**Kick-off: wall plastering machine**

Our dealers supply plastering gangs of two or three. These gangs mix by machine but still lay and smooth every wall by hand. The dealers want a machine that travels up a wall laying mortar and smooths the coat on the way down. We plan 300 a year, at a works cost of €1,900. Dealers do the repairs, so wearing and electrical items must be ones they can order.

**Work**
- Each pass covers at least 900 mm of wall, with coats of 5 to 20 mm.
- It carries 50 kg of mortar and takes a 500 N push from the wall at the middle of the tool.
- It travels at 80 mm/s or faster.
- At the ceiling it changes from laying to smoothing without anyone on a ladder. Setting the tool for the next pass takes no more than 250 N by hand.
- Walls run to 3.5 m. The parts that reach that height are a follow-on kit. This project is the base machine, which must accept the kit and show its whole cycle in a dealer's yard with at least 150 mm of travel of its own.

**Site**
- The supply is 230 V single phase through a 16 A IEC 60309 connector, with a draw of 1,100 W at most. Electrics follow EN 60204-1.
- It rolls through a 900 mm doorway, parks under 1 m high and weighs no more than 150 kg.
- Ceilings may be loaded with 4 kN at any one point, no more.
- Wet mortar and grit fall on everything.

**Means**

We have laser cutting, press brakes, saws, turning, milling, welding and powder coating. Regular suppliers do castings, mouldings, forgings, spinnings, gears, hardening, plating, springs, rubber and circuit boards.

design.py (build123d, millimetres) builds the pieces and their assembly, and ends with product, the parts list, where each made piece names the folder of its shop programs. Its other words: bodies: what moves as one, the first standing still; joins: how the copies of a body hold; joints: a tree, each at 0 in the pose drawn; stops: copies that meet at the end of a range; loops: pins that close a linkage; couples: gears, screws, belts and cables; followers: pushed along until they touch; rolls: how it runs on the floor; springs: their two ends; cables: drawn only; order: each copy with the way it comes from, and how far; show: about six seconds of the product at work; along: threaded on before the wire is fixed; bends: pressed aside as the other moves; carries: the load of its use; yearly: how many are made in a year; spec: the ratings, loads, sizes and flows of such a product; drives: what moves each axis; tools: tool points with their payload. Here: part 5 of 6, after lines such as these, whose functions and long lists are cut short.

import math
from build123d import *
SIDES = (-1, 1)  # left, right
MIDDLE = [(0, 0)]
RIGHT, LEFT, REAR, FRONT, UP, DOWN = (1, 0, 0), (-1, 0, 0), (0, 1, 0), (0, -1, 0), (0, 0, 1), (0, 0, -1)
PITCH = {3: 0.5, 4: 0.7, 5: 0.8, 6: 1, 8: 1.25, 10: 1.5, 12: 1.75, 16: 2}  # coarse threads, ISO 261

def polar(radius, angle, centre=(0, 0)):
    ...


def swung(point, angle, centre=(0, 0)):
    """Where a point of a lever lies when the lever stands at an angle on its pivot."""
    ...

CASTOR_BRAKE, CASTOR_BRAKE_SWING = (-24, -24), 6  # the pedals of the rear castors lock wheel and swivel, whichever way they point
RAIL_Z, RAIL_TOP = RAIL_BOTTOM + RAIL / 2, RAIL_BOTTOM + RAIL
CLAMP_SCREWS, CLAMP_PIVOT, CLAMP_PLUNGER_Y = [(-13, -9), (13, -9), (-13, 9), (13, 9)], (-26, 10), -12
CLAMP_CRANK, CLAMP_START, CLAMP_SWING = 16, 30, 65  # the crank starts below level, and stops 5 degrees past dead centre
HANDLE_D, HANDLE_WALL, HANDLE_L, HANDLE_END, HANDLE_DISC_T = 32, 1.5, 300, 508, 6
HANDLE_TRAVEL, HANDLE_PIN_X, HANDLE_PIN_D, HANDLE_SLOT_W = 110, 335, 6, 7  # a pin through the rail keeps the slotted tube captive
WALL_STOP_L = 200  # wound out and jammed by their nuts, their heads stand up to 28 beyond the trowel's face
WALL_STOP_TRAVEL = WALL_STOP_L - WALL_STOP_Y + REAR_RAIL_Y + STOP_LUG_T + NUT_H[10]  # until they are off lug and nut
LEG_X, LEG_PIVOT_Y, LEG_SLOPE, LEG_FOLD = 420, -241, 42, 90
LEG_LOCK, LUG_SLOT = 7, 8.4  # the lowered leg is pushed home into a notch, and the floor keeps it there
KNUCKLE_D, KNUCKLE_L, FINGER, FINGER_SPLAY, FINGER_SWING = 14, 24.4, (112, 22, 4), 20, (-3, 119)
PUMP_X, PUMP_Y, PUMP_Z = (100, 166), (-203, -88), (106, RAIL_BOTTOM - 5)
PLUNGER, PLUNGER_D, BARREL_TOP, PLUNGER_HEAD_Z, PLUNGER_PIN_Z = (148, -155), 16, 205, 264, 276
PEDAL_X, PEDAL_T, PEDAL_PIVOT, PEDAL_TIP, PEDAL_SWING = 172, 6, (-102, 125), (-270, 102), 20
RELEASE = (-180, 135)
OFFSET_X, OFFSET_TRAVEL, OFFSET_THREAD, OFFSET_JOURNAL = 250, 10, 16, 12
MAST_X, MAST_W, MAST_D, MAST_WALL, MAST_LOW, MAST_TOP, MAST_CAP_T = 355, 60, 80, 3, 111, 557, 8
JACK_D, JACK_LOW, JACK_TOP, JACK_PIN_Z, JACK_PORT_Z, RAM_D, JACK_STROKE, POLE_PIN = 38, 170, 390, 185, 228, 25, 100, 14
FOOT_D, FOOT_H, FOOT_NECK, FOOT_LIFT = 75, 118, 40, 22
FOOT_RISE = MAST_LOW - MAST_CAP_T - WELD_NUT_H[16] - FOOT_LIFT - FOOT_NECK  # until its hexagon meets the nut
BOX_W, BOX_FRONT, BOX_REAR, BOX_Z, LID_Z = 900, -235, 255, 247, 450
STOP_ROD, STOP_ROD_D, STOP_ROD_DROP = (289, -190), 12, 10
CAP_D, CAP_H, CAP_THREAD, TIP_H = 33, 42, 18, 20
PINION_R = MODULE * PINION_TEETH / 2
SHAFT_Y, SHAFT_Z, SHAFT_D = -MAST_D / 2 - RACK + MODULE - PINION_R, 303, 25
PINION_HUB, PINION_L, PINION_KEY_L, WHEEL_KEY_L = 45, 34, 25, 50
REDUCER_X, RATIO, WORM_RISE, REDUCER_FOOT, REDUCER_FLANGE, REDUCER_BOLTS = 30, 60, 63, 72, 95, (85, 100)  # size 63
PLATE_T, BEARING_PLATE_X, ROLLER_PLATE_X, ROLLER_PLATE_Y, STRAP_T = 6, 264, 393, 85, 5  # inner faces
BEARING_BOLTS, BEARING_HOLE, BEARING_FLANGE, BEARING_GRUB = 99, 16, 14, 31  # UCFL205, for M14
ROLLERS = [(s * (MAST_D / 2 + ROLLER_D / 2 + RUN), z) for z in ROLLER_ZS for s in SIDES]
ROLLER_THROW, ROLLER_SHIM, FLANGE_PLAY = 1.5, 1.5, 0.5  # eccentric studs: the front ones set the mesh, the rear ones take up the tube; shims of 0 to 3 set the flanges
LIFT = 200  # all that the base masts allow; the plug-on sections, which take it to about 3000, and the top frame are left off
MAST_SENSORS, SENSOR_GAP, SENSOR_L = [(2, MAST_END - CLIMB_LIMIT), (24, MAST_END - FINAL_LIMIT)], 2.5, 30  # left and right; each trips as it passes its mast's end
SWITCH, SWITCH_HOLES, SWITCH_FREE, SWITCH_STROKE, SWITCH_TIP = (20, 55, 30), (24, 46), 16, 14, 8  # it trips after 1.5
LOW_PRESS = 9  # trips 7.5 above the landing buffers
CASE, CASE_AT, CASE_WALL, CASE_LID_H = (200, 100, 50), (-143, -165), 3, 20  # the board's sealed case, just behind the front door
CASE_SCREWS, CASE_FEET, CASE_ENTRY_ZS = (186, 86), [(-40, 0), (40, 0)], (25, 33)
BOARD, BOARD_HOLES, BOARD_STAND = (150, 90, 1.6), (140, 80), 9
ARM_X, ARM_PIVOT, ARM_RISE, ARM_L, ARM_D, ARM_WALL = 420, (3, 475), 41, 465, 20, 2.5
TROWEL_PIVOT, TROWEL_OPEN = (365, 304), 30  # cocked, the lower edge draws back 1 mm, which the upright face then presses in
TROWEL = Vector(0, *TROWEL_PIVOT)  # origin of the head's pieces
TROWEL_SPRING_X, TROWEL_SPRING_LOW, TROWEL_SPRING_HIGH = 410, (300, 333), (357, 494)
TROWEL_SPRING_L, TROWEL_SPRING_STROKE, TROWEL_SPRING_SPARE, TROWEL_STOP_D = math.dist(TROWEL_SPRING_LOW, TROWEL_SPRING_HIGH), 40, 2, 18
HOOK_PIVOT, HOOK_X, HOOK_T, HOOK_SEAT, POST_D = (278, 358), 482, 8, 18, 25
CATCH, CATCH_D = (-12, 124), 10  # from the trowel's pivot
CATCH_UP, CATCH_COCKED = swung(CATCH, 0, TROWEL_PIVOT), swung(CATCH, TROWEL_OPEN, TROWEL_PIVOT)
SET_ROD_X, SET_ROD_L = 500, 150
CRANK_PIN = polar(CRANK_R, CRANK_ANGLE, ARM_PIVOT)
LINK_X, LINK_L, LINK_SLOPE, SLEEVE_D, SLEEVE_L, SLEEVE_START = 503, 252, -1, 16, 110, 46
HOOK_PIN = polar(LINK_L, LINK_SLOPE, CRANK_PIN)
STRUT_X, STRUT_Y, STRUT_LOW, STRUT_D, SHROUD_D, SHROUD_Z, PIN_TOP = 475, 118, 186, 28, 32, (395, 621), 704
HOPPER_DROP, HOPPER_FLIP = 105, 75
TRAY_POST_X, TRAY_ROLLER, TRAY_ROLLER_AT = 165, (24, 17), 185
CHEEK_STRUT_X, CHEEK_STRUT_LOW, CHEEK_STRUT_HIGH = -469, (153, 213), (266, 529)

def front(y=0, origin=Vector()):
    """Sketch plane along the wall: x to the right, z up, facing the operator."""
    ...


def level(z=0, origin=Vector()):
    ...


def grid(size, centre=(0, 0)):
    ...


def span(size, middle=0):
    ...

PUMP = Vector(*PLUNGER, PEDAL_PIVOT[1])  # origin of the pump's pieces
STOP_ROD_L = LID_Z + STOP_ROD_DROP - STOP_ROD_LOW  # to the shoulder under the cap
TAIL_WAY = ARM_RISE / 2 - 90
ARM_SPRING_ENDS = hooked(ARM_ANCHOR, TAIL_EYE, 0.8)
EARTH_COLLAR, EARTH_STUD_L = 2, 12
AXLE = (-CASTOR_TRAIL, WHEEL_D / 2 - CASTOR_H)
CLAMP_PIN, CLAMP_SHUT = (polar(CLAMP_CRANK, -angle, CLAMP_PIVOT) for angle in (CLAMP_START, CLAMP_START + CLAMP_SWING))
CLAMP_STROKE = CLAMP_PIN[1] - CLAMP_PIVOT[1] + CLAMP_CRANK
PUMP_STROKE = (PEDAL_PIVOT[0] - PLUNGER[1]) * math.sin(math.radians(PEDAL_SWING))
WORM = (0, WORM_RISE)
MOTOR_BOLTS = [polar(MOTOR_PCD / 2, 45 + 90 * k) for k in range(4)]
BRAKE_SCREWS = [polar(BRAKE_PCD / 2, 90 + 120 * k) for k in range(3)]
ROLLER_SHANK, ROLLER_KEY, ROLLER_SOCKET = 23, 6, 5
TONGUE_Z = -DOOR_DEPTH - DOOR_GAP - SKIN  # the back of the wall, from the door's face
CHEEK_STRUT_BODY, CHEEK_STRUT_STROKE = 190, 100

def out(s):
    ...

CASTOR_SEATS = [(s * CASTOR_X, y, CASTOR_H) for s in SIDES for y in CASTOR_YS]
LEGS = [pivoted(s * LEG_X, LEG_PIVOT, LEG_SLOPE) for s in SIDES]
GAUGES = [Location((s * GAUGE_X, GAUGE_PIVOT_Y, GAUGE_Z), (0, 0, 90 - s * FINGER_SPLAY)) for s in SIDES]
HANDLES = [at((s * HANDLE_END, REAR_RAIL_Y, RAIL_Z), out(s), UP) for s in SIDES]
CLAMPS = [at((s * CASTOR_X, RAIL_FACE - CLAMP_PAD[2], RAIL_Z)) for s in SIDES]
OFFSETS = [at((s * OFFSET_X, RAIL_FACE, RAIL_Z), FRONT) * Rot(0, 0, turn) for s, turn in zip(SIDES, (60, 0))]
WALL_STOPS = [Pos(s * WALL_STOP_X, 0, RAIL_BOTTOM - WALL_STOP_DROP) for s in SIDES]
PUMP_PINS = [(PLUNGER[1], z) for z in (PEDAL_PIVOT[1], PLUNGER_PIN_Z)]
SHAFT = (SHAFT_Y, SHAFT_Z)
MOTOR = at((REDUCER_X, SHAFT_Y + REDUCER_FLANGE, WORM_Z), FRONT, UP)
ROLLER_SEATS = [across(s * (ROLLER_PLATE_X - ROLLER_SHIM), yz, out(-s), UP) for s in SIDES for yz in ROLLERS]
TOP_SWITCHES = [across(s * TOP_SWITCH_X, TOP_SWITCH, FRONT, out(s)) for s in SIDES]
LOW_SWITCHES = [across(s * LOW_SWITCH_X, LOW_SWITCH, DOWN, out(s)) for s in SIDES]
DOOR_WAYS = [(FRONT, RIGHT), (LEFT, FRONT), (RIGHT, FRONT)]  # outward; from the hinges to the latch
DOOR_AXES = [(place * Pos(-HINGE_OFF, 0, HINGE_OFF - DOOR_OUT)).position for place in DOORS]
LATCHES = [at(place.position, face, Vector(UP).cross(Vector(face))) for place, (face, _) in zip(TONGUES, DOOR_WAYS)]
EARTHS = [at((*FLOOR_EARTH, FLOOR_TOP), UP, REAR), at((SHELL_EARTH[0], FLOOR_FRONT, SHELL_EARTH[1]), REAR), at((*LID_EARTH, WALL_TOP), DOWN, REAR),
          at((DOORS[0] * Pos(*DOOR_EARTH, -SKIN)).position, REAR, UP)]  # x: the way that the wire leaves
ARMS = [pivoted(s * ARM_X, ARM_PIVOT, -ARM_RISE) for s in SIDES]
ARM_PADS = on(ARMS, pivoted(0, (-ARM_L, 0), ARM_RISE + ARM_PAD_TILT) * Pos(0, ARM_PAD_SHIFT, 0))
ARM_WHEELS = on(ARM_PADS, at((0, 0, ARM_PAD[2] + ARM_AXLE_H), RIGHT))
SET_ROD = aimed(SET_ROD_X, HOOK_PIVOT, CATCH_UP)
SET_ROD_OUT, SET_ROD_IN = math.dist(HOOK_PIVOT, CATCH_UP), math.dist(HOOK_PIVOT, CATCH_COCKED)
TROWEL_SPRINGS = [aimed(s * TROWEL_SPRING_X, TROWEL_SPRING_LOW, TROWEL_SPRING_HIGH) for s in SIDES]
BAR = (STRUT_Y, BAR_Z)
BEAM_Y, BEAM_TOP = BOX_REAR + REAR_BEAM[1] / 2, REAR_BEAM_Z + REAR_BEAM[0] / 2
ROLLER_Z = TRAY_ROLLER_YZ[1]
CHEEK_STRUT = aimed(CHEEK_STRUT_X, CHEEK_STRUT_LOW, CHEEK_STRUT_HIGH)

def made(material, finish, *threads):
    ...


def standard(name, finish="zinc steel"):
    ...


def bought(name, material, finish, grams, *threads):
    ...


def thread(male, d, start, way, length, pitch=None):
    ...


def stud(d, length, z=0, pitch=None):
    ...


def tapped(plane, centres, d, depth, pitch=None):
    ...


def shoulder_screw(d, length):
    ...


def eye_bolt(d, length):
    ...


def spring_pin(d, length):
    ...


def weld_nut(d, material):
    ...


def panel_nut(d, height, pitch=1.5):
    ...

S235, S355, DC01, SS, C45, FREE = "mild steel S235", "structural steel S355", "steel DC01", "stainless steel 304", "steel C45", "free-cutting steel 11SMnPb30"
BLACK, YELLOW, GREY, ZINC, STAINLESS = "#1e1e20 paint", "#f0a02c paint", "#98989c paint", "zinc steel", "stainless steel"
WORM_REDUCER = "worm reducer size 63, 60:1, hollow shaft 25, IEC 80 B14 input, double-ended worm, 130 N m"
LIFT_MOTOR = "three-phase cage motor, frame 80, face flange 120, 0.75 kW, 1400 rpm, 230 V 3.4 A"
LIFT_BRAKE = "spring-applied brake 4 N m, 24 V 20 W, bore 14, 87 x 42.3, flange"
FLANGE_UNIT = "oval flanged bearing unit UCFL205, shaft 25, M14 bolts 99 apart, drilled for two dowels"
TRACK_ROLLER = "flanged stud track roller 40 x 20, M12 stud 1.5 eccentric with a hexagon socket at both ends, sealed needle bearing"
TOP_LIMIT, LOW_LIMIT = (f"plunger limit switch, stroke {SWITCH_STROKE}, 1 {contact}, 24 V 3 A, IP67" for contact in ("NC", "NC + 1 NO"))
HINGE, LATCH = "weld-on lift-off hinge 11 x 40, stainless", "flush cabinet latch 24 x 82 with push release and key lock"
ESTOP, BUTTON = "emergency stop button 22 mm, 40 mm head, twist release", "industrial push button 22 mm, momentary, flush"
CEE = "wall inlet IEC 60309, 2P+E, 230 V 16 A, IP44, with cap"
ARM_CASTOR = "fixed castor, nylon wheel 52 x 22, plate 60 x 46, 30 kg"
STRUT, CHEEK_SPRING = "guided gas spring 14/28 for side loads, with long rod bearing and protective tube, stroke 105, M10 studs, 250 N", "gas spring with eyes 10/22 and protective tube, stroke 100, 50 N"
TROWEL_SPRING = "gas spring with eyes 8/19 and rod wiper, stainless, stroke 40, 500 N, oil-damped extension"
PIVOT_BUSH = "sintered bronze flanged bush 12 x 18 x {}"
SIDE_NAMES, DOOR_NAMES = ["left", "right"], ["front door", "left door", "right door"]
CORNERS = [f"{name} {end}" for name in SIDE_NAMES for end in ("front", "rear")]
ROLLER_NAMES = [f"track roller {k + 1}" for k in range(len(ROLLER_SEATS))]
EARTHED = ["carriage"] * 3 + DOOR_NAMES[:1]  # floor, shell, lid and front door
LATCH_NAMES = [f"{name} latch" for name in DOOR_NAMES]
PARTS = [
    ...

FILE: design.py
    ("Lift stop pin", 2, "masts", bought("ball lock pin 10 x 60, hardened, with push button", "stainless steel 420", STAINLESS, 60)),
    ("Inner pole", 2, "* pole", made(S235, ZINC)),
    ("Pole pin", 2, "* pole", spring_pin(6, 36)),

    ("Floor", 1, "carriage", made(S235, GREY)),
    ("Rear wall", 1, "carriage", made(S235, GREY)),
    ("Cross tube", 1, "carriage", made(S235, GREY)),
    ("Reducer bed", 1, "carriage", made(S235, GREY)),
    ("Floor rib", 2, "carriage", made(S235, GREY)),
    ("Roller plate", 2, "carriage", made(S235, GREY)),
    ("Bearing plate", 2, "carriage", made(S235, GREY)),
    ("Bulkhead", 2, "carriage", made(DC01, GREY)),
    ("Lead grommet", 6, "carriage", bought("rubber grommet, hole 8, bore 4, for a wall of 1 to 1.5", "rubber EPDM", "black rubber", 0.5)),
    ("Mains grommet", 2, "carriage", bought("rubber grommet, hole 16, bore 12, for a wall of 1 to 1.5", "rubber EPDM", "black rubber", 1)),
    ("Top strap", 2, "carriage", made(S235, GREY)),
    ("Shell clinch nut", 4, "carriage", standard("CLINCH M6")),
    ("Lid clinch nut", 3, "carriage", standard("CLINCH M6")),
    ("Buffer clinch nut", 2, "carriage", standard("CLINCH M6")),
    ("Panel clinch nut", 2, "carriage", standard("CLINCH M5")),
    ("Inverter clinch nut", 4, "carriage", standard("CLINCH M4")),
    ("Hood back", 1, "carriage", made(S235, BLACK)),
    ("Hood roof", 1, "carriage", made(S235, BLACK)),
    ("Hood clinch nut", 2, "carriage", standard("CLINCH M5")),
    ("Reducer case", 1, "carriage", bought(WORM_REDUCER, "aluminium A380", "#3f6fa8 paint", 3600, *tapped(level(16 - REDUCER_FOOT), grid(REDUCER_BOLTS), 8, 16), *tapped(front(-REDUCER_FOOT), [swung(spot, 0, WORM) for spot in BRAKE_SCREWS], 4, 11))),
    ("Reducer wheel", 1, "cross shaft", bought(WORM_REDUCER, "phosphor bronze", "bronze", 1800)),
    ("Reducer worm", 1, "motor rotor", bought(WORM_REDUCER, "case-hardening steel 16MnCr5", "steel", 800)),
    ("Reducer screw", 4, "carriage", standard("ISO4762 M8x16")),
    ("Motor housing", 1, "carriage", bought(LIFT_MOTOR, "aluminium", "grey paint", 6000, *tapped(level(), MOTOR_BOLTS, 6, 12))),
    ("Motor cowl", 1, "carriage", bought(LIFT_MOTOR, "mild steel", "black paint", 285)),
    ("Motor shaft", 1, "motor rotor", bought(LIFT_MOTOR, C45, "steel", 3200)),
    ("Motor bolt", 4, "carriage", standard("ISO4017 M6x20")),
    ("Brake body", 1, "carriage", bought(LIFT_BRAKE, S235, ZINC, 1100)),
    ("Brake rotor", 1, "motor rotor", bought(LIFT_BRAKE, S235, "blackened steel", 100)),
    ("Brake screw", 3, "carriage", standard("ISO4762 M4x50")),
    ("Cross shaft", 1, "cross shaft", made(C45, "steel")),
    ("Wheel key", 1, "cross shaft", bought("parallel key DIN 6885 A 8 x 7 x 50", C45, "steel", 21)),
    ("Pinion key", 2, "cross shaft", bought("parallel key DIN 6885 A 8 x 7 x 25", C45, "steel", 10)),
    ("Pinion", 2, "cross shaft", made("alloy steel 42CrMo4", "blackened steel")),
    ("Pinion set screw", 2, "cross shaft", standard("ISO4026 M6x8")),
    ("Bearing housing", 2, "carriage", bought(FLANGE_UNIT, "cast iron", "green paint", 535)),
    ("Bearing inner ring", 2, "cross shaft", bought(FLANGE_UNIT, "bearing steel 100Cr6", "steel", 86, *tapped(front(-16.8), [(0, BEARING_GRUB)], 6, 4.3))),
    ("Bearing set screw", 2, "cross shaft", standard("ISO4026 M6x6")),
    ("Bearing washer", 4, "carriage", standard("ISO7089 M14")),
    ("Bearing bolt", 4, "carriage", standard("ISO4017 M14x40")),
    ("Bearing nut", 4, "carriage", standard("ISO7040 M14")),
    ("Housing dowel", 4, "carriage", spring_pin(5, BEARING_FLANGE + PLATE_T)),
    ("Roller stud", 8, "carriage", bought(TRACK_ROLLER, "bearing steel 100Cr6", "steel", 80, thread(True, 12, (-ROLLER_THROW, 0, 0), DOWN, ROLLER_SHANK))),
    ("Track roller", 8, ROLLER_NAMES, bought(TRACK_ROLLER, "bearing steel 100Cr6", "steel", 200)),
    ("Roller shim", 8, "carriage", bought("shim washers 12 x 24, a pack of 1.5 mm", "spring steel", "steel", 4)),
    ("Roller nut", 8, "carriage", standard("ISO7040 M12")),
    ("Landing buffer", 2, "carriage", bought("rubber stop 30 x 34, M6 stud", "rubber NR", "black rubber", 38, stud(6, 10, 10))),
    ("Mast sensor", 2, "carriage", bought("inductive sensor M12 x 1 x 30, range 4, PNP NO, 24 V 200 mA, IP67", "brass C360", "nickel", 20, stud(12, SENSOR_L, SENSOR_L, 1))),
    ("Sensor nut", 4, "carriage", panel_nut(12, 4, 1)),
    ("Switch slider", 2, "carriage", made(S235, ZINC)),
    ("Slider screw", 4, "carriage", standard("ISO7380 M5x12")),
    ("Top switch", 2, "carriage", bought(TOP_LIMIT, "PBT-GF30", "black plastic", 60)),
    ("Top switch plunger", 2, "* top switch", bought(TOP_LIMIT, SS, STAINLESS, 10)),
    ("Top switch screw", 4, "carriage", standard("ISO7380 M4x35")),
    ("Bottom switch", 2, "carriage", bought(LOW_LIMIT, "PBT-GF30", "black plastic", 60)),
    ("Bottom switch plunger", 2, "* bottom switch", bought(LOW_LIMIT, SS, STAINLESS, 10)),
    ("Bottom switch screw", 4, "carriage", standard("ISO7380 M4x35")),
    ("Stop rod", 2, "* stop rod", made(FREE, ZINC, stud(8, CAP_THREAD - 3, STOP_ROD_L + CAP_THREAD))),
    ("Stop rod tip", 2, "* stop rod", bought("machine foot 25 x 20, nylon, M6 stud", "PA6", "dark grey plastic", 14, stud(6, 10, 10))),
    ("Stop collar", 2, "* stop rod", made(FREE, ZINC)),
    ("Collar set screw", 2, "* stop rod", standard("ISO4026 M6x10")),
    ("Blue cap", 2, "* stop rod", made("acetal (POM)", "#2458b4 plastic", *tapped(level(CAP_THREAD + 3), MIDDLE, 8, CAP_THREAD + 3))),

    ("Gear panel", 1, "carriage", made("galvanised steel DX51D", ZINC)),
    ("Panel screw", 2, "carriage", standard("ISO4762 M5x8")),
    ("DIN rail", 1, "carriage", bought("top-hat rail EN 60715, 35 x 7.5 x 200", S235, ZINC, 65)),
    ("Rail clinch nut", 2, "carriage", standard("CLINCH M4")),
    ("DIN rail screw", 2, "carriage", standard("ISO7380 M4x6")),
    ("Terminals", 1, "carriage", bought("clip-on earth terminal block, eight ways, 4 mm2, 32 A", "PA6 V0", "grey plastic", 60)),
    ("Power supply", 1, "carriage", bought("clip-on power supply 230 V to 24 V, 100 W", "PC V0", "dark grey plastic", 270)),
    ("Contactor", 1, "carriage", bought("clip-on contactor, 4 poles, 230 V 25 A, coil 24 V", "PA6 V0", "light grey plastic", 230)),
    ("Breaker", 1, "carriage", bought("clip-on residual-current circuit breaker with overcurrent trip, 2 poles, C16, 30 mA", "PA6 V0", "white plastic", 200)),
    ("Board case", 1, "carriage", bought("enclosure base 200 x 100 x 50, IP66, with brass inserts and membrane entries", "PC V0", "light grey plastic", 180,
                                         *tapped(level(CASE[2]), grid(CASE_SCREWS), 4, 10), *tapped(level(BOARD_STAND), grid(BOARD_HOLES), 3, 6), *tapped(level(6.5), CASE_FEET, 4, 6.5))),
    ("Case screw", 2, "carriage", standard("ISO4762 M4x8")),
    ("Control board", 1, "carriage", made("FR4", "green")),
    ("Board screw", 4, "carriage", standard("ISO4762 M3x6")),
    ("Case lid", 1, "carriage", bought("enclosure lid 200 x 100 x 20, IP66", "PC V0", "clear", 110)),
    ("Case lid screw", 4, "carriage", standard("ISO7380 M4x25", STAINLESS)),
    ("Inverter", 1, "carriage", bought("frequency inverter, 230 V single phase in, three phases 4.2 A out, with torque limit, overload protection and a brake relay, 30 V 2 A", "PC-ABS V0", "dark grey plastic", 1100)),
    ("Inverter spacer", 4, "carriage", bought("spacer sleeve 4.3 x 8 x 10", S235, ZINC, 3)),
    ("Inverter screw", 4, "carriage", standard("ISO4762 M4x20")),
    ("Earth stud", 4, EARTHED, bought("earthing weld stud M5 x 12, collar 14", S235, "steel", 4, stud(5, EARTH_STUD_L - EARTH_COLLAR, EARTH_STUD_L))),
    ("Earth tag", 4, EARTHED, bought("ring terminal M5, 2.5 mm2, for the earth wire", "copper", "tin", 2)),
    ("Earth nut", 4, EARTHED, standard("ISO7040 M5")),
    ("Inlet grommet", 1, "carriage", bought("rubber grommet, hole 16, bore 12, for a wall of 1 to 1.5", "rubber EPDM", "black rubber", 1)),
    ("Cable clip", 4, "carriage", bought("self-adhesive wire saddle 25 x 25", "PA6", "white plastic", 2)),
    ("Gland", 1, "carriage", bought("cable gland M16 x 1.5, IP68", "PA6", "black plastic", 8, stud(16, 8, 0, 1.5))),
    ("Gland nut", 1, "carriage", panel_nut(16, 4)),

    ("Shell", 1, "carriage", made(DC01, YELLOW)),
    ("Left corner post", 1, "carriage", made(DC01, YELLOW)),
    ("Right corner post", 1, "carriage", made(DC01, YELLOW)),
    ("Shell screw", 4, "carriage", standard("ISO7380 M6x10", STAINLESS)),
    ("Hood screw", 2, "carriage", standard("ISO7380 M5x8", STAINLESS)),
    ("Lid gasket", 1, "carriage", made("foam", "black rubber")),
    ("Lid", 1, "carriage", made(DC01, YELLOW)),
    ("Lid screw", 3, "carriage", standard("ISO7380 M6x10", STAINLESS)),
    ("Front door", 1, "front door", made(DC01, YELLOW)),
    ("Side door", 2, "* door", made(DC01, YELLOW)),
    ("Front gasket", 1, "carriage", made("foam", "black rubber")),
    ("Side gasket", 2, "carriage", made("foam", "black rubber")),
    ("Hinge pin", 6, "carriage", bought(HINGE, SS, STAINLESS, 18)),
    ("Hinge socket", 6, DOOR_NAMES, bought(HINGE, SS, STAINLESS, 13)),
    ("Latch body", 3, DOOR_NAMES, bought(LATCH, "zinc", "chrome", 55, stud(16, 14, 0, 1.5))),
    ("Latch handle", 3, LATCH_NAMES, bought(LATCH, "zinc", "chrome", 30, *tapped(level(TONGUE_Z + 8), MIDDLE, 4, 9.9))),
    ("Latch button", 3, DOOR_NAMES, bought(LATCH, "ABS", "#b43242 plastic", 1)),
    ("Latch nut", 3, DOOR_NAMES, panel_nut(16, 4)),
    ("Latch tongue", 3, LATCH_NAMES, bought("flat tongue 38 mm for a cabinet latch", S235, ZINC, 10)),
    ("Tongue screw", 3, LATCH_NAMES, standard("ISO7380 M4x8")),
    ("Emergency stop barrel", 1, "front door", bought(ESTOP, "PA6", "light grey plastic", 14, stud(22, 13, 0, 1.5))),
    ("Emergency stop head", 1, "front door", bought(ESTOP, "PA6", "#d8302c plastic", 14)),
    ("Button barrel", 4, "front door", bought(BUTTON, "PA6", "#dcdcdc plastic", 12, stud(22, 13, 0, 1.5))),
    ("Green button", 3, "front door", bought(BUTTON, "PC", "#4f9488 plastic", 3)),
    ("Red button", 1, "front door", bought(BUTTON, "PC", "#d07880 plastic", 3)),
    ("Button nut", 5, "front door", bought("fixing ring M22 x 1.5", "PA6", "grey plastic", 3, *tapped(level(5), MIDDLE, 22, 5, 1.5))),
    ("Contact block", 5, "front door", bought("clip-on contact block for a 22 mm button, 2 poles, 24 V 3 A", "PA6", "grey plastic", 24)),
    ("Inlet", 1, "carriage", bought(CEE, "PA6 V0", "#e6e2da plastic", 170)),
    ("Inlet cap", 1, "carriage", bought(CEE, "PA6 V0", "#3c6cc0 plastic", 20)),
    ("Inlet screw", 4, "carriage", standard("ISO7380 M4x12", STAINLESS)),
    ("Inlet clinch nut", 4, "carriage", standard("CLINCH M4")),
    ("Left mast plate", 1, "carriage", made(S235, BLACK)),
    ("Right mast plate", 1, "carriage", made(S235, BLACK)),
    ("Mast plate screw", 8, "carriage", standard("ISO7380 M5x16", STAINLESS)),
    ("Greaser flange", 2, "carriage", made(SS, STAINLESS)),
    ("Greaser wall", 2, "carriage", made(SS, STAINLESS)),
    ("Greaser top", 2, "carriage", made(SS, STAINLESS)),
    ("Greaser felt", 6, "carriage", made("felt", "grey felt")),
    ("Greaser screw", 4, "carriage", standard("ISO7380 M5x8", STAINLESS)),

    ("Arm block", 4, "carriage", made(S235, ZINC)),
    ("Arm block screw", 8, "carriage", standard("ISO10642 M5x16")),
    ("Arm bush", 4, "carriage", bought(PIVOT_BUSH.format(12), "sintered bronze", "bronze", 16)),
    ("Arm hub", 2, "* arm", made(SS, STAINLESS)),
    ("Arm tube", 2, "* arm", made(SS, STAINLESS)),
    ("Arm tail", 2, "* arm", made(SS, STAINLESS)),
    ("Arm loop", 2, "* arm", made(SS, STAINLESS)),
    ("Arm pad", 2, "* arm", made(SS, STAINLESS)),
    ("Arm weld nut", 4, "* arm", weld_nut(6, SS)),
    ("Long peg screw", 2, "* arm", standard("ISO4762 M6x65", STAINLESS)),
    ("Short peg screw", 2, "* arm", standard("ISO4762 M6x40", STAINLESS)),
    ("Arm fork", 2, "* arm", bought(ARM_CASTOR, S235, ZINC, 95)),
    ("Arm wheel", 2, "* arm wheel", bought(ARM_CASTOR, "PA6", "#ecebdc plastic", 40)),
    ("Arm fork screw", 8, "* arm", standard("ISO4762 M4x6")),
    ("Arm shaft", 1, "left arm", made(S355, ZINC)),
    ("Crank shaft", 1, "right arm", made(S355, ZINC)),
    ("Arm pin", 2, "* arm", spring_pin(4, 24)),
    ("Crank", 1, "right arm", made(S235, ZINC)),
    ("Crank screw", 1, "right arm", shoulder_screw(8, 10)),
    ("Short link eye", 1, "link", eye_bolt(8, 60)),
    ("Link sleeve", 1, "link", made(FREE, "blackened steel")),
    ("Long link eye", 1, "link", eye_bolt(8, 110)),
    ("Link nut", 2, "link", standard("ISO4032 M8")),
    ("Hook screw", 1, "hook", shoulder_screw(8, 20)),
    ("Hook spacer", 1, "hook", bought("spacer sleeve 8.2 x 14 x 8", S235, ZINC, 6)),

    ("Head arm", 2, "carriage", made(S355, ZINC)),
    ("Head foot", 2, "carriage", made(S355, ZINC)),
    ("Head screw", 4, "carriage", standard("ISO4762 M8x20")),
    ("Head nut", 4, "carriage", standard("ISO7040 M8")),
    ("Trowel bush", 2, "carriage", bought(PIVOT_BUSH.format(8), "sintered bronze", "bronze", 12)),
    ("Hook post", 1, "carriage", made(S355, ZINC)),
    ("Hook", 1, "hook", made("wear steel 450 HB", "blackened steel")),
    ("Swivel", 1, "swivel", made(FREE, ZINC)),
    ("Swivel clip", 1, "swivel", standard("DIN6799 9")),
    ("Setting rod", 1, "setting rod", eye_bolt(10, SET_ROD_L)),
    ("Setting nut", 2, "setting rod", standard("ISO7040 M10")),
    ("Setting buffer", 1, "setting rod", bought("hollow polyurethane buffer 18 x 10 x 20, 90 Shore A", "TPU", "dark grey plastic", 4)),
    ("Catch screw", 1, "trowel", shoulder_screw(CATCH_D, 30)),
    ("Catch pad", 1, "trowel", made(SS, STAINLESS)),
    ("Trowel plate", 1, "trowel", made(SS, STAINLESS)),
    ("Upper stiffener", 1, "trowel", made(SS, STAINLESS)),
    ("Lower stiffener", 1, "trowel", made(SS, STAINLESS)),
    ("Trowel rib", 2, "trowel", made(SS, STAINLESS)),
    ("Trowel pivot screw", 2, "trowel", shoulder_screw(12, 10)),
    ("Trowel pivot nut", 2, "trowel", standard("ISO4032 M10")),
    ("Lower spring screw", 2, "carriage", shoulder_screw(12, 25)),
    ("Lower spring spacer", 2, "carriage", bought("spacer sleeve 12.2 x 18 x 14", S235, ZINC, 15)),
    ("Lower spring nut", 2, "carriage", standard("ISO4032 M10")),
    ("Upper spring screw", 2, "trowel", shoulder_screw(12, 16)),
    ("Upper spring spacer", 2, "trowel", bought("spacer sleeve 12.2 x 18 x 5", S235, ZINC, 5)),
    ("Upper spring nut", 2, "trowel", standard("ISO4032 M10")),
    ("Trowel spring", 2, "* trowel spring", bought(TROWEL_SPRING, SS, STAINLESS, 110)),
    ("Trowel spring rod", 2, "* trowel spring rod", bought(TROWEL_SPRING, SS, "chrome", 50)),
    ("Spring post", 2, "carriage", bought("eye screw M6 x 30, as an anchor post", S235, ZINC, 7, stud(6, 18, -12))),
    ("Spring post nut", 2, "carriage", standard("ISO4032 M6")),
    ("Arm spring", 2, "carriage", made("spring steel", "steel")),
    ("Vibrator pad", 1, "trowel", made(SS, STAINLESS)),
    ("Vibrator", 1, "trowel", bought("sealed vibrator, 24 V 30 W, 3800 rpm, IP65", "aluminium A380", BLACK, 1400)),
    ("Vibrator lock washer", 4, "trowel", bought("wedge-locking washer pair DIN 25201-4, M6", SS, STAINLESS, 1)),
    ("Vibrator screw", 4, "trowel", standard("ISO4762 M6x16", STAINLESS)),
    ("Trowel wing", 1, "trowel", made(SS, STAINLESS)),
    ("Cocking rod", 1, "trowel", made(SS, STAINLESS)),
    ("Wing stud", 6, "trowel", bought("weld stud ISO 13918 PT M6 x 12, A2", SS, STAINLESS, 3, stud(6, 9, 12))),
    ("Wing lock nut", 6, "trowel", standard("ISO7040 M6", STAINLESS)),
    ("Screed bar", 1, "carriage", made(SS, STAINLESS)),
    ("Screed arm", 2, "carriage", made(SS, STAINLESS)),
    ("Screed bolt", 4, "carriage", standard("ISO4017 M8x25", STAINLESS)),
    ("Screed nut", 4, "carriage", standard("ISO7040 M8", STAINLESS)),

    ("Rear beam", 1, "carriage", made(S235, ZINC)),
    ("Beam bolt", 4, "carriage", standard("ISO4762 M8x20")),
    ("Beam nut", 4, "carriage", standard("ISO7040 M8")),
    ("Tray post", 2, "carriage", eye_bolt(10, 150)),
    ("Upper post nut", 2, "carriage", standard("ISO4032 M10")),
    ("Lower post nut", 2, "carriage", standard("ISO4032 M10")),
    ("Tray roller screw", 2, "carriage", shoulder_screw(10, 30)),
    ("Tray roller nut", 2, "carriage", standard("ISO7040 M8")),
    ("Tray roller", 2, "* tray roller", made("brass C360", "brass")),
    ("Left strut bracket", 1, "carriage", made(S235, ZINC)),
    ("Right strut bracket", 1, "carriage", made(S235, ZINC)),
    ("Bracket screw", 4, "carriage", standard("ISO4762 M8x20")),
    ("Bracket nut", 4, "carriage", standard("ISO7040 M8")),
    ("Strut body", 2, "carriage", bought(STRUT, S235, "black paint", 380, stud(10, 20))),
    ("Strut rod", 2, "hopper", bought(STRUT, SS, "chrome", 420, stud(10, 12, SHROUD_Z[1] - STRUT_LOW + 12))),
    ("Strut nut", 2, "carriage", standard("ISO7040 M10")),
    ("Strut pin", 2, "hopper", made(FREE, ZINC)),
    ("Strut guide", 2, "carriage", made(S235, ZINC)),
    ("Guide screw", 4, "carriage", standard("ISO7380 M5x8", STAINLESS)),
    ("Guide clinch nut", 4, "carriage", standard("CLINCH M5")),
    ("Tray bar", 1, "hopper", made(SS, STAINLESS)),
    ("Bar plug", 1, "hopper", bought("ribbed tube plug 20 x 2", "TPE", "light grey plastic", 2)),
    ("Bar nut", 2, "hopper", standard("ISO7040 M12")),
    ("Cheek", 1, "hopper", made(SS, STAINLESS)),
    ("Cheek weld nut", 1, "hopper", weld_nut(6, SS)),
    ("Cheek washer", 1, "hopper", bought("wide washer 6.4 x 30 x 1.5, A2", SS, STAINLESS, 8)),
    ("Cheek screw", 1, "hopper", standard("ISO7380 M6x10", STAINLESS)),
    ("Tray", 1, "tray", made(SS, STAINLESS)),
    ("Tray tube", 1, "tray", made(SS, STAINLESS)),
    ("Tray skirt", 1, "tray", made("rubber EPDM", "dark grey rubber")),
    ("Skirt strip", 1, "tray", made(SS, STAINLESS)),
    ("Skirt screw", 6, "tray", standard("ISO7380 M4x25", STAINLESS)),
    ("Skirt nut", 6, "tray", standard("ISO10511 M4", STAINLESS)),
    ("Tray rib", 2, "tray", made(SS, STAINLESS)),
    ("Tray bush", 2, "tray", bought("plastic flanged bush 20 x 23 x 11.5", "PA6", "dark grey plastic", 2)),
    ("Cheek strut body", 1, "cheek strut", bought(CHEEK_SPRING, S235, "black paint", 170)),
    ("Cheek strut rod", 1, "cheek strut rod", bought(CHEEK_SPRING, SS, "chrome", 250)),
    ("Cheek strut screw", 2, ["carriage", "hopper"], shoulder_screw(8, 30)),
    ("Cheek strut spacer", 2, ["carriage", "hopper"], bought("spacer sleeve 8.2 x 14 x 18", S235, ZINC, 14)),
    ("Cheek nut", 1, "hopper", standard("ISO7040 M6", STAINLESS)),
]
COUNT = {name: count for name, count, _, _ in PARTS}


def share(name, k=0, of=1):
    """The copies of a piece, or the k-th of so many equal shares of them. A copy's or a group's name stands for itself."""
    if name not in COUNT:
        return [name]
    size = COUNT[name] // of
    return [f"{name}-{k * size + n + 1}" for n in range(size)]


BODIES = {}
for piece, count, carrier, _ in PARTS:
    carriers = [carrier.replace("*", name) for name in SIDE_NAMES] if isinstance(carrier, str) else carrier
    for n, name in enumerate(share(piece)):
        BODIES.setdefault(carriers[n * len(carriers) // count], []).append(name)


# ======== Joins

def joined(how, host, *guests):
    """Each guest's copies are shared out evenly among the host's."""
    hosts = host if isinstance(host, list) else share(host)
    return [[name, hosts[n * len(hosts) // len(share(guest))], how] for guest in guests for n, name in enumerate(share(guest))]


BOTH_MASTS, DOOR_PANS = ["Left mast-1", "Right mast-1"], ["Front door-1", "Side door-1", "Side door-2"]
# Each screw in a metal piece that has no lock nut, jam nut or wedge washer is set with medium threadlocker, which is not listed as a join
JOINS = [
    # MIG welds, made before the coat
    *joined("weld", "Front rail", "Side rail", "Rail cap", "Castor pad-1", "Castor pad-3", "Screw boss", "Leg lug", "Clamp pad", "Pump bracket"),
    *joined("weld", "Rear rail", "Side rail", "Castor pad-2", "Castor pad-4", "Stop lug"),
    *joined("weld", "Leg", "Leg grip", "Leg weld nut"),
    *joined("weld", "Gauge knuckle", "Gauge finger"),
    *joined("weld", "Handle tube", "Handle disc"),
    *joined("weld", "Pedal lever", "Pedal pad"),
    *joined("weld", "Mast beam", *BOTH_MASTS, "Saddle pad"),
    *joined("weld", BOTH_MASTS, "Mast cap", "Mast sole"),
    *joined("weld", "Mast sole", "Foot weld nut"),
    *joined("weld", "Floor", "Rear wall", "Cross tube", "Reducer bed", "Floor rib", "Roller plate", "Bearing plate", "Bulkhead"),
    *joined("weld", "Bearing plate", "Bulkhead"),
    *joined("weld", "Cross tube", "Floor rib"),
    *joined("weld", "Rear wall", "Roller plate"),
    *joined("weld", "Hood back", "Hood roof"),
    *joined("weld", "Top strap", "Roller plate", "Bearing plate"),
    *joined("weld", "Shell", "Left corner post", "Right corner post", "Hinge pin"),
    *joined("weld", DOOR_PANS, "Hinge socket"),
    *joined("weld", "Head arm", "Head foot"),
    *joined("weld", "Head arm-2", "Hook post"),
    *joined("weld", "Crank shaft", "Crank"),
    # Stud welds
    *joined("weld", ["Floor-1", "Shell-1", "Lid-1", "Front door-1"], "Earth stud"),
    *joined("weld", "Trowel plate", "Wing stud"),
    # TIG welds in stainless steel
    *joined("weld", "Greaser wall", "Greaser flange", "Greaser top"),
    *joined("weld", "Arm hub", "Arm tube", "Arm tail"),
    *joined("weld", "Arm tube", "Arm loop", "Arm pad", "Arm weld nut"),
    *joined("weld", "Trowel plate", "Upper stiffener", "Lower stiffener", "Trowel rib", "Vibrator pad"),
    *joined("weld", "Trowel wing", "Cocking rod", "Catch pad", "Trowel plate", "Upper stiffener"),
    *joined("weld", "Screed bar", "Screed arm"),
    *joined("weld", "Tray", "Tray rib", "Tray tube"),
    *joined("weld", "Cheek", "Tray bar", "Cheek weld nut"),
    # Press fits, spring pins, clinch nuts and grommets
    *joined("press", "Leg screw", "Leg tip"),
    *joined("press", "Screw boss", "Offset bush"),
    *joined("press", "Offset screw", "Handwheel pin"),
    *joined("press", "Handwheel", "Handwheel pin"),
    *joined("press", BOTH_MASTS, "Jack pin"),
    *joined("press", "Jack barrel", "Jack pin"),
    *joined("press", "Inner pole", "Pole pin"),
    *joined("press", "Jack ram", "Pole pin"),
    *joined("press", "Shell", "Inlet clinch nut", "Guide clinch nut"),
    *joined("press", ["Hood back-1", "Hood roof-1"], "Hood clinch nut"),
    *joined("press", "Floor", "Shell clinch nut", "Buffer clinch nut", "Panel clinch nut", "Inverter clinch nut"),
    *joined("press", "Rear wall", "Lid clinch nut"),
    *joined("press", "Gear panel", "Rail clinch nut"),
    *joined("press", "Side rail", "Offset stop pin"),
    *joined("snap", "Shell", "Inlet grommet"),
    *joined("press", "Gauge block", "Gauge stop pin"),
    *joined("press", "Tray bar", "Bar plug"),
    *joined("snap", BOTH_MASTS, "Lift stop pin"),
    *joined("snap", "Bulkhead", "Lead grommet", "Mains grommet"),
    *joined("press", "Rear rail", "Handle pin"),
    *joined("press", "Bearing plate", "Housing dowel"),
    *joined("press", "Bearing housing", "Housing dowel"),
    *joined("press", "Arm block", "Arm bush"),
    *joined("press", "Arm hub", "Arm pin"),
    *joined("press", ["Arm shaft-1", "Crank shaft-1"], "Arm pin"),
    *joined("press", "Head arm", "Trowel bush"),
    *joined("press", "Tray rib", "Tray bush"),
    # Contact adhesive and foam tape
    *joined("glue", "Shell", "Cable clip", "Front gasket", "Side gasket"),
    *joined("glue", "Rear wall", "Lid gasket"),
    *joined("glue", "Greaser wall", "Greaser felt"),
    # Bought clips
    *joined("clamp", "DIN rail", "Terminals", "Power supply", "Contactor", "Breaker"),
    *joined("clamp", ["Emergency stop barrel-1", *share("Button barrel")], "Contact block"),
]


# ======== Joints

def joint(kind, moves, carrier, point, axis, limits=None, name=None, **more):
    return {"name": name or moves, "type": kind, "on": carrier, "moves": moves, "at": list(point), "axis": list(axis), **({"range": list(limits)} if limits else {}), **more}


def stop(name, value, *pair):
    return {"joint": name, "at": value, "between": list(pair)}


def along(place):
    return tuple(Plane(place).z_dir)


HANDWHEEL_TURNS = 360 * OFFSET_TRAVEL / PITCH[OFFSET_THREAD]
FOOT_UP, FOOT_DOWN = [360 * way / PITCH[16] for way in (-FOOT_RISE, FOOT_LIFT)]  # from the nut to the floor
LEG_WAY = (0, *polar(-1, LEG_SLOPE))
JOINTS = [
    joint("slide", "masts", "base", (0, 0, RAIL_Z), REAR, span(2 * OFFSET_TRAVEL), "wall offset"),
    joint("slide", "carriage", "masts", (0, 0, SHAFT_Z), UP, (0, LIFT), "lift"),
    joint("hinge", "cross shaft", "carriage", (0, *SHAFT), RIGHT),
    joint("hinge", "motor rotor", "carriage", MOTOR.position, FRONT),
    joint("hinge", "trowel", "carriage", TROWEL, RIGHT, (0, TROWEL_OPEN), "trowel tilt", after={"right arm": ARM_RISE}, holds_by=["Trowel spring-2", "Trowel spring rod-2"]),
    joint("hinge", "swivel", "carriage", (SET_ROD_X, *HOOK_PIVOT), RIGHT),
    joint("slide", "setting rod", "swivel", (SET_ROD_X, *HOOK_PIVOT), along(SET_ROD), (SET_ROD_IN - SET_ROD_OUT, 0)),
    joint("hinge", "hook", "carriage", (HOOK_X, *HOOK_PIVOT), RIGHT),
    joint("slide", "hopper", "carriage", (STRUT_X, *BAR), UP, (-HOPPER_DROP, 0), "hopper drop", holds_by=["Strut rod-2", "Strut body-2"]),
    joint("hinge", "tray", "hopper", (0, *BAR), RIGHT, (0, HOPPER_FLIP), "hopper flip"),
    joint("hinge", "cheek strut", "carriage", CHEEK_STRUT.position, RIGHT),
    joint("slide", "cheek strut rod", "cheek strut", CHEEK_STRUT.position, along(CHEEK_STRUT), (2 - CHEEK_STRUT_STROKE, 2)),
    joint("hinge", "pedal", "base", (PEDAL_X, *PEDAL_PIVOT), RIGHT, (0, PEDAL_SWING)),
    joint("hinge", "pump link", "pedal", (PEDAL_X + PEDAL_T, *PUMP_PINS[0]), RIGHT),
    joint("slide", "pump plunger", "base", PUMP, UP, (-PUMP_STROKE - 0.1, 0)),
    joint("hinge", "release valve", "base", (PUMP_X[0], *RELEASE), RIGHT, (0, 90), holds_by=["Pump release-1", "Pump body-1"]),
]
STOPS = [
    stop("trowel tilt", 0, "Trowel rib-2", "Lower spring spacer-2"), stop("trowel tilt", TROWEL_OPEN, "Setting nut-1", "Swivel-1"),
    stop("hopper drop", 0, "Strut rod-2", "Strut body-2"), stop("hopper drop", -HOPPER_DROP, "Strut rod-2", "Strut body-2"),
    stop("pedal", 0, "Pedal lever-1", "Pump bracket-1"), stop("pedal", PEDAL_SWING, "Pump plunger-1", "Pump body-1"),
    stop("lift", 0, "Landing buffer-1", "Saddle-1"), stop("lift", LIFT, "Roller plate-1", "Lift stop pin-1"),
]
LOOPS = [
    {"between": ["setting rod", "trowel"], "at": [SET_ROD_X, *CATCH_UP], "axis": RIGHT},
    {"between": ["link", "hook"], "at": [LINK_X, *HOOK_PIN], "axis": RIGHT},
    {"between": ["cheek strut rod", "hopper"], "at": [CHEEK_STRUT_X, *CHEEK_STRUT_HIGH], "axis": RIGHT},
    {"between": ["pump link", "pump plunger"], "at": [PEDAL_X + PEDAL_T + 3, *PUMP_PINS[1]], "axis": RIGHT},
]
COUPLES = [
    *[{"follows": "cross shaft", "drive": "lift", "ratio": -math.degrees(1 / PINION_R), "between": list(mesh)} for mesh in zip(share("Pinion"), share("Rack"))],
    {"follows": "motor rotor", "drive": "cross shaft", "ratio": RATIO, "between": ["Reducer worm-1", "Reducer wheel-1"], "unit": True},
    {"follows": "wall offset", "drive": "right handwheel", "ratio": PITCH[OFFSET_THREAD] / 360, "between": ["Saddle-2", "Offset screw-2"]},
    {"follows": "left handwheel", "drive": "wall offset", "ratio": 360 / PITCH[OFFSET_THREAD], "between": ["Offset screw-1", "Saddle-1"]},  # nothing links the two handwheels: the operator turns them alike
]
FOLLOWERS = [{"joint": "hopper flip", "between": ["Tray-1", "Tray roller-1"], "toward": -1}]
SPRINGS = [{"copy": "Pump spring-1", "from": ["base", [*PLUNGER, BARREL_TOP]], "to": ["pump plunger", [*PLUNGER, PLUNGER_HEAD_Z]]}]
for k, (s, hand) in enumerate(zip(SIDES, SIDE_NAMES)):
    n = k + 1
    JOINTS += [
        joint("hinge", f"{hand} arm", "carriage", (s * ARM_X, *ARM_PIVOT), RIGHT, (0, ARM_RISE)),
        joint("hinge", f"{hand} arm wheel", f"{hand} arm", ARM_WHEELS[k].position, RIGHT),
        joint("slide", f"{hand} pole", "masts", (s * MAST_X, 0, MAST_TOP), UP, (0, JACK_STROKE), f"{hand} jack", holds_by="load"),  # oil from the pump moves it, and the shut release valve holds it; the oil's way is only the two hoses
        joint("screw", f"{hand} foot", "masts", (s * MAST_X, 0, MAST_LOW), DOWN, (FOOT_UP, FOOT_DOWN), pitch=PITCH[16]),
        joint("hinge", f"{hand} handwheel", "base", OFFSETS[k].position, FRONT, span(2 * HANDWHEEL_TURNS) if k else None),
        joint("slide", f"{hand} outrigger lock", "base", LEGS[k].position, LEG_WAY, (0, LEG_LOCK), holds_by=[f"Leg bolt-{2 * n - 1}", f"Leg lug-{3 * n - 2}"]),
        joint("hinge", f"{hand} outrigger", f"{hand} outrigger lock", LEGS[k].position, RIGHT, (-LEG_FOLD, 0), after={f"{hand} outrigger lock": LEG_LOCK}, holds_by=[f"Leg-{n}", f"Leg lug-{2 * n}"]),
        joint("screw", f"{hand} outrigger screw", f"{hand} outrigger", LEGS[k].position, LEG_WAY, (-10 * 360, 34 * 360), pitch=PITCH[16], comes_out=True, after={f"{hand} outrigger lock": LEG_LOCK, f"{hand} outrigger": -LEG_SLOPE}),
        joint("hinge", f"{hand} gauge", "base", GAUGES[k].position, (0, 0, -s), FINGER_SWING, holds_by=[f"Gauge wave washer-{n}", f"Gauge knuckle-{n}"]),
        joint("slide", f"{hand} handle", "base", HANDLES[k].position, out(s), (0, HANDLE_TRAVEL)),
        joint("screw", f"{hand} wall stop", "base", WALL_STOPS[k].position, REAR, (0, 360 * WALL_STOP_TRAVEL / PITCH[10]), pitch=PITCH[10], comes_out=True),
        joint("hinge", f"{hand} trowel spring rod", "carriage", TROWEL_SPRINGS[k].position, RIGHT),
        joint("slide", f"{hand} trowel spring", f"{hand} trowel spring rod", TROWEL_SPRINGS[k].position, along(TROWEL_SPRINGS[k]), (TROWEL_SPRING_SPARE - TROWEL_SPRING_STROKE, TROWEL_SPRING_SPARE)),
        joint("hinge", f"{hand} clamp lever", "base", (CLAMPS[k] * Pos(0, *CLAMP_PIVOT)).position, LEFT, (0, CLAMP_SWING), holds_by=[f"Clamp lever-{n}", f"Clamp plunger-{n}"]),
        joint("slide", f"{hand} clamp plunger", "base", (CLAMPS[k] * Pos(0, *CLAMP_PIN)).position, UP, (-CLAMP_STROKE, 0)),
        joint("slide", f"{hand} stop rod", "carriage", (s * STOP_ROD[0], STOP_ROD[1], LID_Z), UP, (-STOP_ROD_DROP, 0)),
        joint("slide", f"{hand} top switch", "carriage", TOP_SWITCHES[k].position, FRONT, (-SWITCH_STROKE, 0)),
        joint("slide", f"{hand} bottom switch", "carriage", LOW_SWITCHES[k].position, UP, (-LOW_PRESS, SWITCH_STROKE - LOW_PRESS)),
        joint("hinge", f"{hand} tray roller", "carriage", (s * TRAY_POST_X, BEAM_Y, ROLLER_Z), RIGHT),
    ]
    STOPS += [
        *[stop(f"{hand} arm", value, f"Arm tail-{n}", f"{hand.title()} mast plate-1") for value in (0, ARM_RISE)],
        *[stop(f"{hand} outrigger", value, f"Leg bolt-{2 * n}", f"Leg lug-{2 * n}") for value in (-LEG_FOLD, 0)],
        *[stop(f"{hand} jack", value, f"Jack ram-{n}", f"Jack barrel-{n}") for value in (0, JACK_STROKE)],
        *[stop(f"{hand} outrigger lock", value, f"Leg bolt-{2 * n - 1}", f"Leg lug-{2 * n}") for value in (0, LEG_LOCK)],
        *[stop(f"{hand} handle", value, f"Handle tube-{n}", f"Handle pin-{n}") for value in (0, HANDLE_TRAVEL)],
        stop(f"{hand} clamp lever", CLAMP_SWING, f"Clamp lever-{n}", f"Clamp plunger-{n}"),
    ]
    LOOPS += [
        {"between": [f"{hand} trowel spring", "trowel"], "at": [s * TROWEL_SPRING_X, *TROWEL_SPRING_HIGH], "axis": RIGHT},
        {"between": [f"{hand} clamp plunger", f"{hand} clamp lever"], "at": list((CLAMPS[k] * Pos(-2, *CLAMP_PIN)).position), "axis": RIGHT, "type": "slot", "along": REAR},
    ]
    FOLLOWERS += [
        {"joint": f"{hand} stop rod", "between": [f"Stop rod tip-{n}", "Front rail-1"], "toward": -1},
        {"joint": f"{hand} bottom switch", "between": [f"Bottom switch plunger-{n}", f"Stop collar-{n}"], "toward": -1},
        {"joint": f"{hand} top switch", "between": [f"Top switch plunger-{n}", f"Arm tail-{n}"], "toward": 1},
    ]
    SPRINGS.append({"copy": f"Arm spring-{n}", "from": ["carriage", [s * ARM_X, *ARM_SPRING_ENDS[0]]], "to": [f"{hand} arm", [s * ARM_X, *ARM_SPRING_ENDS[1]]]})
JOINTS.append(joint("hinge", "link", "right arm", (LINK_X, *CRANK_PIN), RIGHT))
JOINTS += [joint("hinge", name, "carriage", seat.position, RIGHT) for name, seat in zip(ROLLER_NAMES, ROLLER_SEATS)]
for corner, seat in zip(CORNERS, CASTOR_SEATS):
    JOINTS += [joint("hinge", f"{corner} castor", "base", seat, UP), joint("hinge", f"{corner} wheel", f"{corner} castor", Vector(seat) + (0, *AXLE), RIGHT)]
for n, (hand, seat) in enumerate(zip(SIDE_NAMES, CASTOR_SEATS[1::2]), 1):
    JOINTS.append(joint("hinge", f"{hand} castor brake", f"{hand} rear castor", Vector(seat) + (0, *CASTOR_BRAKE), RIGHT, (0, CASTOR_BRAKE_SWING), holds_by=[f"Castor brake-{n}", f"Castor fork-{2 * n}"]))
for name, latch, axis, seat, (face, way) in zip(DOOR_NAMES, LATCH_NAMES, DOOR_AXES, LATCHES, DOOR_WAYS):
    JOINTS += [joint("hinge", name, "carriage", axis, Vector(way).cross(Vector(face)), (0, 110), after={latch: 90}), joint("hinge", latch, name, seat.position, face, (0, 90))]


# ======== Order of assembly

def put(names, way=UP, travel=80, k=0, of=1):
    """One step: the pieces named, or their k-th share, come from that way."""
    return {"put": [copy for name in names.split(", ") for copy in share(name, k, of)], "from": list(way), "travel": travel}


def group(name, *steps):
    return {"group": name, "steps": list(steps)}


def led(name, k, *path):
    """The same, by several moves, which are listed from the piece's place outward."""
    return {"put": [copy for piece in name.split(", ") for copy in share(piece, k, 2)], "path": [list(move) for move in path]}


def against(way):
    return tuple(-Vector(way))


def each_side(steps):
    """The same steps on the left and on the right; fit() takes that side's share of a piece."""
    return [step for k, s in enumerate(SIDES) for step in steps(k, s, lambda names, way=UP, travel=80: put(names, way, travel, k, 2))]

def base_fittings(k, s, fit):
    return [
        fit("Wall stop nut", REAR), fit("Wall stop bolt", REAR, WALL_STOP_L),
        fit("Offset bush", FRONT), fit("Offset screw", REAR, 90), fit("Thrust disc", FRONT), fit("Handwheel", FRONT), fit("Handwheel pin", tuple(Plane(OFFSETS[k]).x_dir * -s), 30),
        fit("Saddle", REAR, 40), fit("Offset stop pin"),
        fit("Clamp body, Clamp lever, Clamp grip, Clamp plunger", FRONT), fit("Clamp screw", FRONT),
        group(f"outrigger {k + 1}", fit("Leg"), fit("Leg grip", along(LEGS[k])), fit("Leg weld nut", LEG_WAY), fit("Leg screw", LEG_WAY), fit("Leg tip", LEG_WAY, 20), fit("Leg spacer", against(LEG_WAY))),
        put(f"@outrigger {k + 1}", FRONT), fit("Leg bolt", out(s)), fit("Leg nut", out(-s), 20),
        fit("Gauge block", out(s)), fit("Gauge stop pin"), fit("Gauge screw", out(s)),
        group(f"gauge {k + 1}", fit("Gauge knuckle"), fit("Gauge finger", REAR)), put(f"@gauge {k + 1}"), fit("Gauge wave washer"), fit("Gauge pivot screw"),
        group(f"handle {k + 1}", fit("Handle tube"), fit("Handle disc", out(s)), fit("Ring pull", out(s))), put(f"@handle {k + 1}", out(s), HANDLE_L), fit("Handle pin", REAR),
    ]


def mast_fittings(k, s, fit):
    return [
        fit("Rack", FRONT), fit("Rack screw", REAR, 100), fit("Foot", DOWN),
        group(f"jack {k + 1}", fit("Jack barrel, Jack ram"), fit("Inner pole"), fit("Pole pin", RIGHT)), put(f"@jack {k + 1}", UP, 420), fit("Jack pin", REAR, 100), fit("Jack adaptor", out(-s), 40),
    ]


def drive_ends(k, s, fit):
    return [
        led("Bearing housing, Bearing inner ring", k, (s * 82, 0, 0), (0, -220, 0)), led("Housing dowel", k, (s * 52, 0, 0), (0, 0, -5), (0, -220, 0)),
        *[led(name, k, (s * 50, 0, 0), (0, 0, 40), (0, -250, 0)) for name in ("Bearing washer", "Bearing bolt")], fit("Bearing nut", out(-s), 25), fit("Bearing set screw"),
        fit("Roller shim", out(-s), 20), *[led(f"Roller stud-{4 * k + n}, Track roller-{4 * k + n}", k, (-s * 24, 0, 0), (0, 1.2 * y, 0)) for n, (y, _) in enumerate(ROLLERS, 1)], fit("Roller nut", out(s), 20),
        fit("Switch slider", out(s)), fit("Slider screw", out(s)), fit("Spring post nut", out(s)), fit("Spring post", out(s)),
        fit("Mast sensor", out(s)), put(f"Sensor nut-{2 * k + 1}", out(-s), 20), put(f"Sensor nut-{2 * k + 2}", out(s)), fit("Lead grommet, Mains grommet", out(s), 15),
        fit("Bottom switch, Bottom switch plunger", out(s), 30), fit("Bottom switch screw", out(s), 45),
        fit("Top switch, Top switch plunger", out(s)), fit("Top switch screw", out(s)),
        fit("Stop collar", FRONT),
        fit("Stop rod", UP, 260), fit("Collar set screw", FRONT), fit("Stop rod tip", DOWN),
        put(f"{SIDE_NAMES[k].title()} strut bracket", DOWN), fit("Bracket screw", DOWN), fit("Bracket nut"),
        group(f"head arm {k + 1}", fit("Head arm"), fit("Head foot", FRONT), *[put("Hook post", RIGHT)] * k, fit("Trowel bush", out(-s))),
        put(f"@head arm {k + 1}", REAR), fit("Head screw", REAR), fit("Head nut", FRONT, 30),
        group(f"tray post {k + 1}", fit("Tray post"), fit("Upper post nut", DOWN), fit("Tray roller", out(s)), fit("Tray roller screw", out(s)), fit("Tray roller nut", out(-s))),
        put(f"@tray post {k + 1}"), led("Lower post nut", k, (0, 0, -45), (0, 45, 0), (0, 0, 250)),
    ]


def lid_fittings(k, s, fit):
    top, pad, ahead = along(ARMS[k]), along(ARM_PADS[k]), (0, *polar(-1, -ARM_RISE))
    return [
        group(f"mast plate {k + 1}", put(f"{SIDE_NAMES[k].title()} mast plate"), fit("Arm block"), fit("Arm block screw", DOWN), *[put("Arm bush", out(-way), 11, 2 * k + n, 4) for n, way in enumerate(SIDES)]),
        put(f"@mast plate {k + 1}", UP, 160), fit("Mast plate screw"),
        group(f"greaser {k + 1}", fit("Greaser wall"), fit("Greaser flange", DOWN), fit("Greaser top"), *[put("Greaser felt", DOWN, 40, 3 * k + n, 6) for n in (2, 1, 0)]),
        put(f"@greaser {k + 1}"), fit("Greaser screw"),
        group(f"arm {k + 1}", fit("Arm hub"), fit("Arm tube", ahead), fit("Arm tail", against(top)), fit("Arm loop", against(top)), fit("Arm weld nut", top), fit("Arm pad", pad),
              fit("Long peg screw", top), fit("Short peg screw", top, 30), fit("Arm fork, Arm wheel", pad), fit("Arm fork screw", pad)),
        put(f"@arm {k + 1}", (0, *polar(-1, TAIL_WAY - ARM_RISE)), 90),
        *([group("crank", put("Crank shaft"), put("Crank", RIGHT)), put("@crank", RIGHT)] if k else [put("Arm shaft", LEFT)]),
        fit("Arm pin", top),
    ]


def hopper_struts(k, s, fit):
    return [fit("Strut guide", out(s)), fit("Guide screw", out(s)), fit("Strut body, Strut rod", UP, 260), fit("Strut nut", DOWN, 30), fit("Strut pin")]


def earthing(k):
    return [put(name, along(EARTHS[k]), 15, k, len(EARTHS)) for name in ("Earth stud", "Earth tag", "Earth nut")]


def door_steps(k):
    face, way = DOOR_WAYS[k]
    steps = [put(DOOR_PANS[k]), put("Hinge socket", against(way), 30, k, 3), *([] if k else earthing(3)), put("Latch body, Latch handle, Latch button", face, 40, k, 3)]
    nut, *tongue = [put(name, against(face), 40, k, 3) for name in ("Latch nut", "Latch tongue", "Tongue screw")]
    if k == 0:
        steps += [put("Emergency stop barrel, Emergency stop head", face), *[put(f"{barrel}, {cap}", face) for barrel, cap in zip(share("Button barrel"), share("Green button") + share("Red button"))]]
        steps += [put("Button nut", REAR), put("Contact block", REAR)]
    return [group(DOOR_NAMES[k], *steps, nut), led(f"@{DOOR_NAMES[k]}", 0, (0, 0, 13), Vector(face) * 80), *tongue]


ORDER = [
    put("Front rail"), put("Side rail", REAR), put("Rear rail", REAR), put("Rail cap-1", LEFT), put("Rail cap-2", RIGHT),
    put("Castor pad, Stop lug, Pump bracket", DOWN), put("Screw boss, Leg lug, Clamp pad", FRONT),
    *[put("Castor plate, Castor fork, Castor wheel, Castor tyre" + f", Castor brake-{k // 2 + 1}" * (k % 2), DOWN, 40, k, 4) for k in range(4)], put("Castor screw", DOWN, 20),
    {"put": ["Pump body-1", "Pump plunger-1", "Pump spring-1", "Pump release-1"], "path": [[0, 60, 0], [0, 0, -200]]}, put("Pump bolt", FRONT),
    group("pedal", put("Pedal lever"), put("Pedal pad")), put("@pedal", DOWN), put("Pedal pivot screw", RIGHT, 40), put("Pump link", UP, 180), put("Pump link screw", RIGHT, 40),
    *each_side(base_fittings),

    group("masts", put("Mast beam"), put("Left mast", LEFT), put("Right mast", RIGHT), put("Saddle pad, Mast cap"), put("Mast sole", DOWN), put("Foot weld nut", DOWN), *each_side(mast_fittings), put("Saddle shim", UP, 20)),
    put("@masts", DOWN, 600), put("Saddle screw"),

    group("gear motor", put("Reducer case, Reducer wheel, Reducer worm"), put("Motor housing, Motor cowl, Motor shaft", REAR), *[put(bolt, FRONT, 21) for bolt in share("Motor bolt")],
          put("Brake body, Brake rotor", FRONT), put("Brake screw", FRONT)),
    group("switchgear", put("Gear panel"), put("Rail clinch nut", REAR), put("DIN rail", FRONT), put("Breaker", RIGHT), put("Contactor", LEFT, 150), put("Power supply", LEFT, 120), put("Terminals", LEFT), put("DIN rail screw", FRONT, 90)),
    group("controller", put("Board case"), put("Control board"), put("Board screw"), put("Case lid"), put("Case lid screw")),
    group("chassis", put("Floor"), put("Reducer bed", DOWN), put("Cross tube"), put("Floor rib, Roller plate, Bearing plate"), put("Bulkhead", UP, 220), put("Top strap"), put("Rear wall", REAR), *earthing(0),
          *each_side(lambda k, s, fit: [fit("Shell clinch nut", out(-s), 10)]), put("Buffer clinch nut", UP, 10), put("Lid clinch nut, Panel clinch nut, Inverter clinch nut", DOWN, 10),
          led("@gear motor", 0, (0, -9, 0), (0, 0, 260)), put("Reducer screw", DOWN),
          group("shaft", put("Cross shaft"), put("Wheel key")), put("@shaft", RIGHT, 820),
          put("Rear beam", REAR), put("Beam bolt", REAR), put("Beam nut", FRONT, 20), put("Gland", REAR), put("Gland nut", FRONT, 20),
          *each_side(drive_ends), put("Landing buffer", DOWN),
          put("@switchgear", UP, 220), put("Panel screw", UP, 15), put("Inverter spacer"), put("Inverter", UP, 220), put("Inverter screw"), put("@controller", UP, 220), put("Case screw", DOWN)),
    put("@chassis", UP, 420),
    *each_side(lambda k, s, fit: [fit("Pinion key"), led("Pinion", k, (s * (PINION_L + 0.5), 0, 0), (0, -220, 0)), fit("Pinion set screw"), fit("Lift stop pin", out(s)), fit("Arm spring", out(s))]),

    group("shell", put("Shell"), put("Left corner post", (-1, -1, 0)), put("Right corner post", (1, -1, 0)), *[put("Hinge pin", face, 30, k, 3) for k, (face, _) in enumerate(DOOR_WAYS)],
          *earthing(1), put("Inlet clinch nut", REAR), *each_side(lambda k, s, fit: [fit("Guide clinch nut", out(-s))]), put("Inlet grommet", FRONT), put("Inlet, Inlet cap", FRONT), put("Inlet screw", FRONT),
          put("Cable clip", REAR), put("Front gasket", FRONT), put("Side gasket-1", LEFT), put("Side gasket-2", RIGHT), *[step for k in range(3) for step in door_steps(k)]),
    group("hood", put("Hood back"), put("Hood roof"), put("Hood clinch nut", REAR, 20)), put("@hood", UP, 220),
    put("@shell", FRONT, 500), put("Hood screw", FRONT), *each_side(lambda k, s, fit: [fit("Shell screw", out(s))]),
    put("Lid gasket"), group("lid", put("Lid"), *earthing(2)), put("@lid", UP, 160), put("Lid screw"), put("Blue cap"),
    *each_side(lid_fittings),

    group("screed", put("Screed bar"), put("Screed arm", FRONT)), put("@screed", REAR, 120),
    *each_side(lambda k, s, fit: [fit("Screed bolt", out(s)), fit("Screed nut", out(-s))]),
    group("wing", put("Trowel wing"), put("Cocking rod", RIGHT), put("Catch pad", LEFT)),
    group("trowel", put("Trowel plate"), put("Upper stiffener, Lower stiffener, Vibrator pad, Wing stud", FRONT), put("Trowel rib", FRONT), put("@wing", FRONT), put("Wing lock nut", FRONT, 140),
          put("Vibrator", FRONT), put("Vibrator lock washer", FRONT), put("Vibrator screw", FRONT),
          *each_side(lambda k, s, fit: [fit("Upper spring spacer", out(-s)), fit("Trowel spring, Trowel spring rod", out(-s)), fit("Upper spring screw", out(-s)), fit("Upper spring nut", out(s), 30)])),
    put("@trowel", REAR, 130),
    *each_side(lambda k, s, fit: [led("Trowel pivot screw", k, (s * 27, 0, 0), (0, 0, -18), (s * 150, 0, 0)), led("Trowel pivot nut", k, (-s * 15, 0, 0), (0, -25, 0), (0, 0, -200)),
                                  led("Lower spring spacer", k, (0, -15, 0), (0, 0, 250)), led("Lower spring screw", k, (-s * 50, 0, 0), (0, 0, 250)), fit("Lower spring nut", out(s), 30)]),
    group("setting rod", put("Setting rod"), *[put(name, against(along(SET_ROD)), 120) for name in ("Setting nut-1", "Swivel", "Setting buffer", "Setting nut-2")]),
